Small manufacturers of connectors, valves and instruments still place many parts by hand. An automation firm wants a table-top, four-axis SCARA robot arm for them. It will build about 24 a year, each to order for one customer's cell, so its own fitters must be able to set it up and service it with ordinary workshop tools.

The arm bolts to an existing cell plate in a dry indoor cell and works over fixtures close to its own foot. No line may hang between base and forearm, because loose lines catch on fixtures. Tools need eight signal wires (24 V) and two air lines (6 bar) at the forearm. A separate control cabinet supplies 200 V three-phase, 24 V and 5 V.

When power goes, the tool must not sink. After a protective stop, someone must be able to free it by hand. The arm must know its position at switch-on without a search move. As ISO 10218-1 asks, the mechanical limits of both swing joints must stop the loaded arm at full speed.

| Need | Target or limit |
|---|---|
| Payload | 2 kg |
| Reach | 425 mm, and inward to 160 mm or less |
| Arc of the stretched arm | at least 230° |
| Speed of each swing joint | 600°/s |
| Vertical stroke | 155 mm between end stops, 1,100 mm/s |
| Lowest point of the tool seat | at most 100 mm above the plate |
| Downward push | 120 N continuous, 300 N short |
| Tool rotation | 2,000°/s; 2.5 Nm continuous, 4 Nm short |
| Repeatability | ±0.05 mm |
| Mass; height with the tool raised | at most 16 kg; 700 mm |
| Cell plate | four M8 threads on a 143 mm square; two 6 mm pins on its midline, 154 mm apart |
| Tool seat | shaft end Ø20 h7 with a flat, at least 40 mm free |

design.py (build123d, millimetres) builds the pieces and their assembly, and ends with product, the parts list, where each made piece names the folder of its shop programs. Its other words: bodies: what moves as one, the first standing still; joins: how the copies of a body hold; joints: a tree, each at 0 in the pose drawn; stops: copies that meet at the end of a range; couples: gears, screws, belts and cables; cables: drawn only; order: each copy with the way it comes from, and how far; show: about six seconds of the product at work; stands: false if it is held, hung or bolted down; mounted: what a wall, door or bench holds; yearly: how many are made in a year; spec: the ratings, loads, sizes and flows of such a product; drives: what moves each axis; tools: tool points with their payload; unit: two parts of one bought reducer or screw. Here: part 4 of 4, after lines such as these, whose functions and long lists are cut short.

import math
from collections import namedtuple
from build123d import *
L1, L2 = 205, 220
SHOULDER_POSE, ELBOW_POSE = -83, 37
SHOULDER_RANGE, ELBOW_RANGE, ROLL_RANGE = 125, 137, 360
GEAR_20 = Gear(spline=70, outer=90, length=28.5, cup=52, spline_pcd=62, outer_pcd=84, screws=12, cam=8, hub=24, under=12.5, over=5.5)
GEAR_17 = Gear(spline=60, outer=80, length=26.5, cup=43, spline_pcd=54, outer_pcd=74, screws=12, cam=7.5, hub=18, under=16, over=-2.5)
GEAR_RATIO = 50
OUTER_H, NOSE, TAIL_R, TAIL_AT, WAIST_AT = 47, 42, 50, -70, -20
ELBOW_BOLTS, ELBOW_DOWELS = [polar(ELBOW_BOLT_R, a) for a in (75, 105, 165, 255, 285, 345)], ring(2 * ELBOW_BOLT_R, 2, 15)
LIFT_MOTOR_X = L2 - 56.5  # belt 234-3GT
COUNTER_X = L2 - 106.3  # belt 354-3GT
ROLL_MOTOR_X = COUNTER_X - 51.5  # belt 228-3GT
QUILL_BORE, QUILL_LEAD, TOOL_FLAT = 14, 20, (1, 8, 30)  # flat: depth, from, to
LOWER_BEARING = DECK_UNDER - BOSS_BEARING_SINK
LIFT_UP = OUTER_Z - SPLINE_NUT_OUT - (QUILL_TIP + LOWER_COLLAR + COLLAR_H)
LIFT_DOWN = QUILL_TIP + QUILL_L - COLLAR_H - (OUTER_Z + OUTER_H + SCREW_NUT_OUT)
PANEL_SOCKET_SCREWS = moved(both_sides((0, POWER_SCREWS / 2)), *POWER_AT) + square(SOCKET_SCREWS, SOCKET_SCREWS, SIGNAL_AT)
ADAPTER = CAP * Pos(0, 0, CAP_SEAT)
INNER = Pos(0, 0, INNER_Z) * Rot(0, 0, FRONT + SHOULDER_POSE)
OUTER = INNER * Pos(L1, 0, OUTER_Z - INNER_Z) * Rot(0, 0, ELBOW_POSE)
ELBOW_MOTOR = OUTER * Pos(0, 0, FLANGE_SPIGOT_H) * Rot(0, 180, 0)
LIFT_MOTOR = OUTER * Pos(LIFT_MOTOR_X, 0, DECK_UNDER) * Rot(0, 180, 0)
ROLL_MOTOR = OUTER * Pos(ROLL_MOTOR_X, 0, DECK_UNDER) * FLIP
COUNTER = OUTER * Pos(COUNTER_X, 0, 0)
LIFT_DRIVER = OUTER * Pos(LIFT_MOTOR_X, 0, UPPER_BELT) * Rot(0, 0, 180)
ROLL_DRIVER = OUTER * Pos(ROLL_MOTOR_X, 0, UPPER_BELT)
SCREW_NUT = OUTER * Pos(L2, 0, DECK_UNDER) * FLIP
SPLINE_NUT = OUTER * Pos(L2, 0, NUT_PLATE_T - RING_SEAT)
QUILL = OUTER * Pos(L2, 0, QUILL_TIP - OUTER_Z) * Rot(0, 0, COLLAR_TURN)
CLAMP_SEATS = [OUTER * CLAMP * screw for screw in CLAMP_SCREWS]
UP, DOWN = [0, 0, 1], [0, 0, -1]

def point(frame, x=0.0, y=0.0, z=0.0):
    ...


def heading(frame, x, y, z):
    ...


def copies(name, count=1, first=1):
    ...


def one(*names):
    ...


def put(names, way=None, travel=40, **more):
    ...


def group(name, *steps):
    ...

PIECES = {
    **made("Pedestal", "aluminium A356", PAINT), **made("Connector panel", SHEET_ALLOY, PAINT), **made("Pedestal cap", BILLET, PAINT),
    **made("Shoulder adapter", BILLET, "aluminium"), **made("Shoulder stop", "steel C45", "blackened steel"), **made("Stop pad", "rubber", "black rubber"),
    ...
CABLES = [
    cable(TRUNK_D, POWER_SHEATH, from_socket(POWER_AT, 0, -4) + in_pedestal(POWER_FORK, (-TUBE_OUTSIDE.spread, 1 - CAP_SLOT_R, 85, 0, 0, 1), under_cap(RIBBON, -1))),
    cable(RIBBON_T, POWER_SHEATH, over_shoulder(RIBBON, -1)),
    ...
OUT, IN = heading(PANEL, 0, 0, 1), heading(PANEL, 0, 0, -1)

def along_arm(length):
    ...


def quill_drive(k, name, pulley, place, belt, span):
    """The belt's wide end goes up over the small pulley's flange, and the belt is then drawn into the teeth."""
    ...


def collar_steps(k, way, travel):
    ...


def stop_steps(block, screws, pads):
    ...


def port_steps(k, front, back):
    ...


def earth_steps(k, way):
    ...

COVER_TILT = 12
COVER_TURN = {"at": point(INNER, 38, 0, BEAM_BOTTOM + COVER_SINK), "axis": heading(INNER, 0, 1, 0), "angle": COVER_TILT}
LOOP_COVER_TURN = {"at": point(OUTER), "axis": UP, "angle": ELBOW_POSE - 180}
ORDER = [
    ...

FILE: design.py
    group("elbow drive", put(one("Elbow adapter")), put(one("Elbow shaft seal"), UP), put(copies("Elbow dowel", 2), UP), put(one("Elbow motor", "Elbow rotor", "Elbow encoder"), UP),
          put(copies("Elbow motor screw", 4), UP, 90), put(one("Elbow wave generator"), DOWN), put(one("Elbow cam screw"), DOWN),
          group("clamp", put(one("Ribbon clamp")), put(one("Ribbon grip"), heading(OUTER, 1, 0, 0), 20)), put(["@clamp"], heading(OUTER, -1, 0, 0)),
          *[put([f"Clamp screw-{k}"], heading(seat, 0, 0, 1), 15) for k, seat in enumerate(CLAMP_SEATS, 1)]),
    put(["@elbow drive"], UP, 50), put(copies("Elbow spline screw", GEAR_17.screws), UP, 120), put(one("Loop cover"), UP, 110, turn=LOOP_COVER_TURN),
    *stop_steps("Elbow stop", ["Stop screw-3"], "Elbow stop pad"),
    group("outer arm", put(one("Outer link")), put(one("Quill", "Screw nut", "Screw nut bearing"), DOWN, 230), put(copies("Ring screw", 6), DOWN, 60),
          put(one("Lift pulley"), DOWN, 200), put(copies("Pulley screw", 6), DOWN, 50),
          quill_drive(1, "lift drive", "Lift motor pulley-1", LIFT_DRIVER, "Lift belt", L2 - LIFT_MOTOR_X), put(["@lift drive"], DOWN, 290),
          group("countershaft unit", put(one("Countershaft")), put(["Bearing inner ring-1", "Bearing outer ring-1"], DOWN, 50), put(one("Bearing spacer"), UP),
                put(["Bearing inner ring-2", "Bearing outer ring-2"], UP), put(one("Key"), heading(COUNTER, 1, 0, 0), 10), put(one("Countershaft plate"), DOWN, 50),
                put(one("Countershaft pulley"), DOWN), put(one("Bearing boss"), UP), put(copies("Boss screw", 4), DOWN, 50)),
          put(["@countershaft unit"], DOWN, 70),
          quill_drive(2, "roll drive", "Pinion-1", ROLL_DRIVER, "First roll belt", COUNTER_X - ROLL_MOTOR_X), put(["@roll drive"], DOWN, 130),
          put(copies("Plate washer", 12), DOWN), put(copies("Plate screw", 12), DOWN, 50), put(copies("Nut plate dowel", 2), DOWN),
          group("spline unit", put(one("Nut plate")), put(one("Spline nut", "Nut ring"), UP, 80), put(copies("Ring screw", 6, 7), UP), put(one("Roll pulley"), UP), put(copies("Pulley screw", 6, 7), UP),
                put(one("Second roll belt"), UP, 20), put(["Pinion-2"], path=[along_arm(40), [0, 0, 30]])),
          put(["@spline unit"], DOWN, 190), put(copies("Nut plate screw", 4), DOWN), put(["Set screw-3"], heading(COUNTER, 1, 0, 0), 10), put(one("Shaft clip"), heading(COUNTER, -1, 0, 0), 15),
          put(one("Belt cover"), DOWN), put(copies("Belt cover screw", 4), DOWN),
          *collar_steps(1, DOWN, 80), *collar_steps(2, UP, 40), put(one("Quill circlip"), in_place="opened")),
    put(["@outer arm"], UP, 90), put(copies("Elbow adapter screw", len(ELBOW_BOLTS)), UP, 60),
    put(one("Ribbon coupler"), DOWN, 50), put(copies("Coupler screw", 2), DOWN, 60), put(copies("Tube union", 2), DOWN), *earth_steps(2, DOWN),
    put(one("Beam cover"), heading(INNER * Rot(0, COVER_TILT, 0), 1, 0, 0), 60, turn=COVER_TURN), put(copies("Beam cover screw", 6), DOWN),
    group("lid", put(one("Elbow lid")), put(one("Lid O-ring"), UP, 10)), put(["@lid"], DOWN), put(copies("Lid screw", 4), DOWN),
    *earth_steps(3, UP), put(one("Power block"), UP), put(copies("Block screw", 2), UP, 50),
    put(copies("Board spacer", 2), UP, 50), put(one("Splitter board"), UP), put(copies("Splitter board screw", 2), UP),
    group("tail lid", put(one("Tail lid")), *port_steps(2, UP, DOWN)), put(["@tail lid"], UP, 70), put(copies("Tail lid screw", 4), UP),
    group("panel", put(one("Connector panel")), put(copies("Board standoff", 4), OUT, 15), put(one("Earth stud"), OUT, 15), put(["Earth lug-1"], IN, 15), put(["Earth lug-2"], IN, 15),
          put(one("Earth nut"), IN, 15),
          put(one("Power socket", "Signal socket"), OUT), put(copies("Socket screw", len(PANEL_SOCKET_SCREWS)), OUT), *port_steps(1, OUT, IN),
          put(one("Brake release button"), OUT), put(one("Button nut"), IN),
          put(one("Battery board"), IN), put(copies("Battery board screw", 3), IN), put(["Board spacer-3"], IN), put(one("Trunk clip"), IN), put(one("Trunk clip screw"), IN),
          put(one("Encoder battery"), IN), put(copies("Battery screw", 2), IN)),
    put(["@panel"], OUT), put(copies("Panel screw", 6), OUT)]


def hinge(name, on, moves, frame, **more):
    return {"name": name, "type": "hinge", "on": on, "moves": moves, "at": point(frame), "axis": UP, **more}


product = {
    "name": "Four-axis SCARA robot",
    "yearly": 24,
    "pieces": PIECES,
    "bodies": {
        "base": one("Pedestal"),
        "shoulder rotor": one("Shoulder rotor", "Shoulder wave generator", "Shoulder cam screw"),
        "inner link": one("Inner link", "Shoulder flexspline", "Shoulder output O-ring", "Shoulder hub", "Hub O-ring", "Loop cup", "Ribbon coupler", "Beam cover", "Elbow stop",
                          "Slip washer", "Loop cover", "Elbow flexspline", "Elbow output O-ring", "Elbow lid", "Lid O-ring") + ["Earth lug-4", "Earth screw-2", "Stop screw-3"]
        + [copy for name, count in (("Shoulder output screw", GEAR_20.screws), ("Hub screw", 4), ("Cup screw", 3), ("Coupler screw", 2), ("Tube union", 2), ("Beam cover screw", 6), ("Elbow stop pad", 2),
                                    ("Elbow output screw", GEAR_17.screws), ("Lid screw", 4)) for copy in copies(name, count)],
        "outer link": one("Outer link", "Elbow adapter", "Ribbon clamp", "Elbow shaft seal", "Elbow circular spline", "Elbow input O-ring", "Elbow motor", "Elbow encoder", "Countershaft plate",
                          "Bearing boss", "Bearing spacer", "Ribbon grip", "Lift belt", "First roll belt", "Second roll belt", "Screw nut bearing", "Nut ring", "Nut plate", "Belt cover",
                          "Power block", "Splitter board", "Tail lid")
        + ["Earth lug-5", "Earth screw-3", "User socket-2"] + copies("Air union", 2, 3) + copies("Port nut", 3, 4)
        + [copy for name, count in (("Elbow adapter screw", len(ELBOW_BOLTS)), ("Elbow dowel", 2), ("Clamp screw", 2), ("Elbow spline screw", GEAR_17.screws), ("Elbow motor screw", 4), ("Quill motor", 2), ("Quill brake", 2),
                                    ("Quill encoder", 2), ("Motor plate", 2), ("Quill motor screw", 8), ("Plate washer", 12), ("Plate screw", 12), ("Boss screw", 4), ("Bearing outer ring", 2),
                                    ("Ring screw", 12), ("Nut plate dowel", 2), ("Nut plate screw", 4), ("Belt cover screw", 4), ("Block screw", 2), ("Board spacer", 2),
                                    ("Splitter board screw", 2), ("Tail lid screw", 4)) for copy in copies(name, count)],
        "elbow rotor": one("Elbow rotor", "Elbow wave generator", "Elbow cam screw"),
        "lift rotor": one("Quill rotor", "Lift motor pulley", "Set screw"),
        "roll rotor": ["Quill rotor-2", "Pinion-1", "Set screw-2"],
        "countershaft": one("Countershaft", "Key", "Countershaft pulley", "Shaft clip") + ["Pinion-2", "Set screw-3"] + copies("Bearing inner ring", 2),
        "screw nut": one("Screw nut", "Lift pulley") + copies("Pulley screw", 6),
        "spline nut": one("Spline nut", "Roll pulley") + copies("Pulley screw", 6, 7),
        "quill": one("Quill", "Quill circlip") + copies("Stop collar", 2) + copies("Collar buffer", 2) + copies("Collar screw", 2)},
    "joins": [
        ["Cable insert-1", "Pedestal cap-1", "press"], ["Cap dowel-1", "Pedestal-1", "press"], ["Earth stud-1", "Connector panel-1", "press"],
        *[[c, "Connector panel-1", "press"] for c in copies("Board standoff", 4)], *[[c, "Shoulder stop-1", "glue"] for c in copies("Stop pad", 2)],
        ["Shoulder shaft seal-1", "Shoulder adapter-1", "press"], ["Elbow shaft seal-1", "Elbow adapter-1", "press"],
        *[[c, "Elbow stop-1", "glue"] for c in copies("Elbow stop pad", 2)], *[[f"Collar buffer-{k}", f"Stop collar-{k}", "glue"] for k in (1, 2)],
        ["Slip washer-1", "Elbow flexspline-1", "glue"], ["Ribbon grip-1", "Ribbon clamp-1", "glue"], *[[c, "Ribbon coupler-1", "snap"] for c in copies("Tube union", 2)],
        *[[c, "Elbow adapter-1", "press"] for c in copies("Elbow dowel", 2)], *[[c, "Outer link-1", "press"] for c in copies("Nut plate dowel", 2)],
        *[[c, "Countershaft-1", "press"] for c in copies("Bearing inner ring", 2)], ["Countershaft pulley-1", "Countershaft-1", "press"],
        *[[c, "Quill-1", "clamp"] for c in copies("Stop collar", 2)]],
    "joints": [
        hinge("shoulder", "base", "inner link", INNER, range=[-SHOULDER_RANGE - SHOULDER_POSE, SHOULDER_RANGE - SHOULDER_POSE]),
        hinge("elbow", "inner link", "outer link", OUTER, range=[-ELBOW_RANGE - ELBOW_POSE, ELBOW_RANGE - ELBOW_POSE]),
        hinge("roll", "outer link", "spline nut", SPLINE_NUT, range=[-ROLL_RANGE, ROLL_RANGE]),
        {"name": "lift", "type": "slide", "on": "spline nut", "moves": "quill", "at": point(SPLINE_NUT), "axis": UP, "range": [-LIFT_DOWN, LIFT_UP]},
        hinge("shoulder rotor", "base", "shoulder rotor", ADAPTER), hinge("elbow rotor", "outer link", "elbow rotor", ELBOW_MOTOR),
        # The screw nut runs in a ring of the outer link. Its turn is counted from the spline nut's, so the lift rotor's share of a roll is left out
        hinge("screw nut", "spline nut", "screw nut", SCREW_NUT), hinge("lift rotor", "outer link", "lift rotor", LIFT_MOTOR),
        hinge("countershaft", "outer link", "countershaft", COUNTER * Pos(0, 0, LOWER_BEARING)), hinge("roll rotor", "outer link", "roll rotor", ROLL_MOTOR)],
    # The controller ends the lift's stroke 2.5 short of each collar. The shoulder's and the elbow's hard stops lie beyond their ranges.
    "stops": [{"joint": "lift", "at": LIFT_UP, "between": ["Collar buffer-1", "Spline nut-1"]}, {"joint": "lift", "at": -LIFT_DOWN, "between": ["Collar buffer-2", "Screw nut-1"]}],
    "couples": [
        {"follows": "shoulder rotor", "drive": "shoulder", "ratio": -GEAR_RATIO, "between": one("Shoulder wave generator", "Shoulder flexspline"), "unit": True},
        {"follows": "elbow rotor", "drive": "elbow", "ratio": GEAR_RATIO, "between": one("Elbow wave generator", "Elbow flexspline"), "unit": True},
        {"follows": "screw nut", "drive": "lift", "ratio": -360 / QUILL_LEAD, "between": one("Screw nut", "Quill"), "unit": True},
        {"follows": "lift rotor", "drive": "screw nut", "between": one("Lift motor pulley", "Lift pulley"), "belt": "Lift belt-1"},
        {"follows": "countershaft", "drive": "roll", "between": ["Pinion-2", "Roll pulley-1"], "belt": "Second roll belt-1"},
        {"follows": "roll rotor", "drive": "countershaft", "between": one("Pinion", "Countershaft pulley"), "belt": "First roll belt-1"}],
    # Each drive's current is limited to the peak: the gears' repeated peak at shoulder and elbow, and 120 N in the second roll belt.
    "drives": [
        {"joint": "shoulder", "by": one("Shoulder motor", "Shoulder rotor"), "rated": 22, "peak": 56, "speed": 600, "brake": False},
        {"joint": "elbow", "by": one("Elbow motor", "Elbow rotor"), "rated": 11, "peak": 34, "speed": 600, "brake": False},
        {"joint": "lift", "by": one("Quill motor", "Quill rotor"), "rated": 120, "peak": 300, "speed": 1100, "brake": True, "with": "roll"},
        {"joint": "roll", "by": ["Quill motor-2", "Quill rotor-2"], "rated": 2.5, "peak": 4, "speed": 2000, "brake": True}],
    "tools": [{"on": "Quill-1", "at": point(QUILL), "payload_kg": 2}],
    # Rails from the cabinet, which has the breaker, the fuses and a two-channel stop circuit. That circuit lets the drives brake the arm, then cuts their torque
    # and the brakes' switched 24 V; a drive that trips shorts its motor's windings through its dynamic brake, so no axis coasts.
    #   200 V three-phase from four servo drives, at the power socket: shoulder 1.6 A (4.8 peak) by its own cable; elbow, lift and roll 0.9 A (2.8 peak) each
    #     by the power ribbons (15 high-flex ETFE cores of 0.2 mm2: nine phases, two for the brakes, four for earth), the coupler, the power block and a lead to each motor.
    #   24 V 0.6 A for the lift and roll brakes, at the signal socket, on two feeds: one switched by the stop circuit, and one that is live whenever the cabinet is.
    #     The release button changes the brakes over from the first to the second, so it frees the quill after a stop, with the drives off; from there by the power ribbons.
    #   Protective earth, at the power socket: to the panel's stud, on to the pedestal's screw, and by the power ribbons' four cores together (0.8 mm2), which lie between
    #     the motors' phases and at the edges, to a ring lug in each link; each motor's lead carries it too.
    #   5 V 0.6 A from the drives, at the signal socket: by the battery board to the shoulder encoder, and by the screened signal ribbons (18 cores), the coupler and the
    #     splitter board to the other three; each encoder answers its drive on one RS-485 pair. The screens have a pin at every plug, and each board ties them to the frame.
    #   For the tool: eight cores of the signal ribbons (24 V 0.5 A) between the two user sockets, and two air lines (6 bar) between the unions of the panel and the tail lid,
    #     each with a push-in union in the beam.
    # The robot's own rail: 3.6 V 0.2 mA from the cell, by the battery board's resistor and diode to all four encoders' turn counters.
    #   The cell is changed with the drives' 5 V on.
    "cables": CABLES,
    "order": ORDER,
    "show": [
        {"move": {"shoulder": 25, "elbow": 35, "lift": 20}, "seconds": 0.8}, {"move": {"lift": -110}, "seconds": 0.6}, {"move": {"lift": 20}, "seconds": 0.6},
        {"move": {"shoulder": 140, "elbow": -110, "roll": 180}, "seconds": 1.5}, {"move": {"lift": -110, "roll": 360}, "seconds": 0.8}, {"move": {"lift": 20}, "seconds": 0.6},
        {"move": {"shoulder": 0, "elbow": 0, "roll": 0, "lift": 0}, "seconds": 1.3}],
    "stands": False,
    "mounted": ["Pedestal-1"],
    "spec": {"grams": 13500,
             "loads": [{"on": "Quill-1", "newtons": 300, "way": UP, "at": point(QUILL)}, {"on": "Outer link-1", "newtons": 200, "way": DOWN, "at": point(OUTER, L2 + NOSE - 10, 0, OUTER_H)},
                       {"joint": "shoulder", "newton_metres": 56}, {"joint": "elbow", "newton_metres": 34}, {"joint": "roll", "newton_metres": 4}]},
}
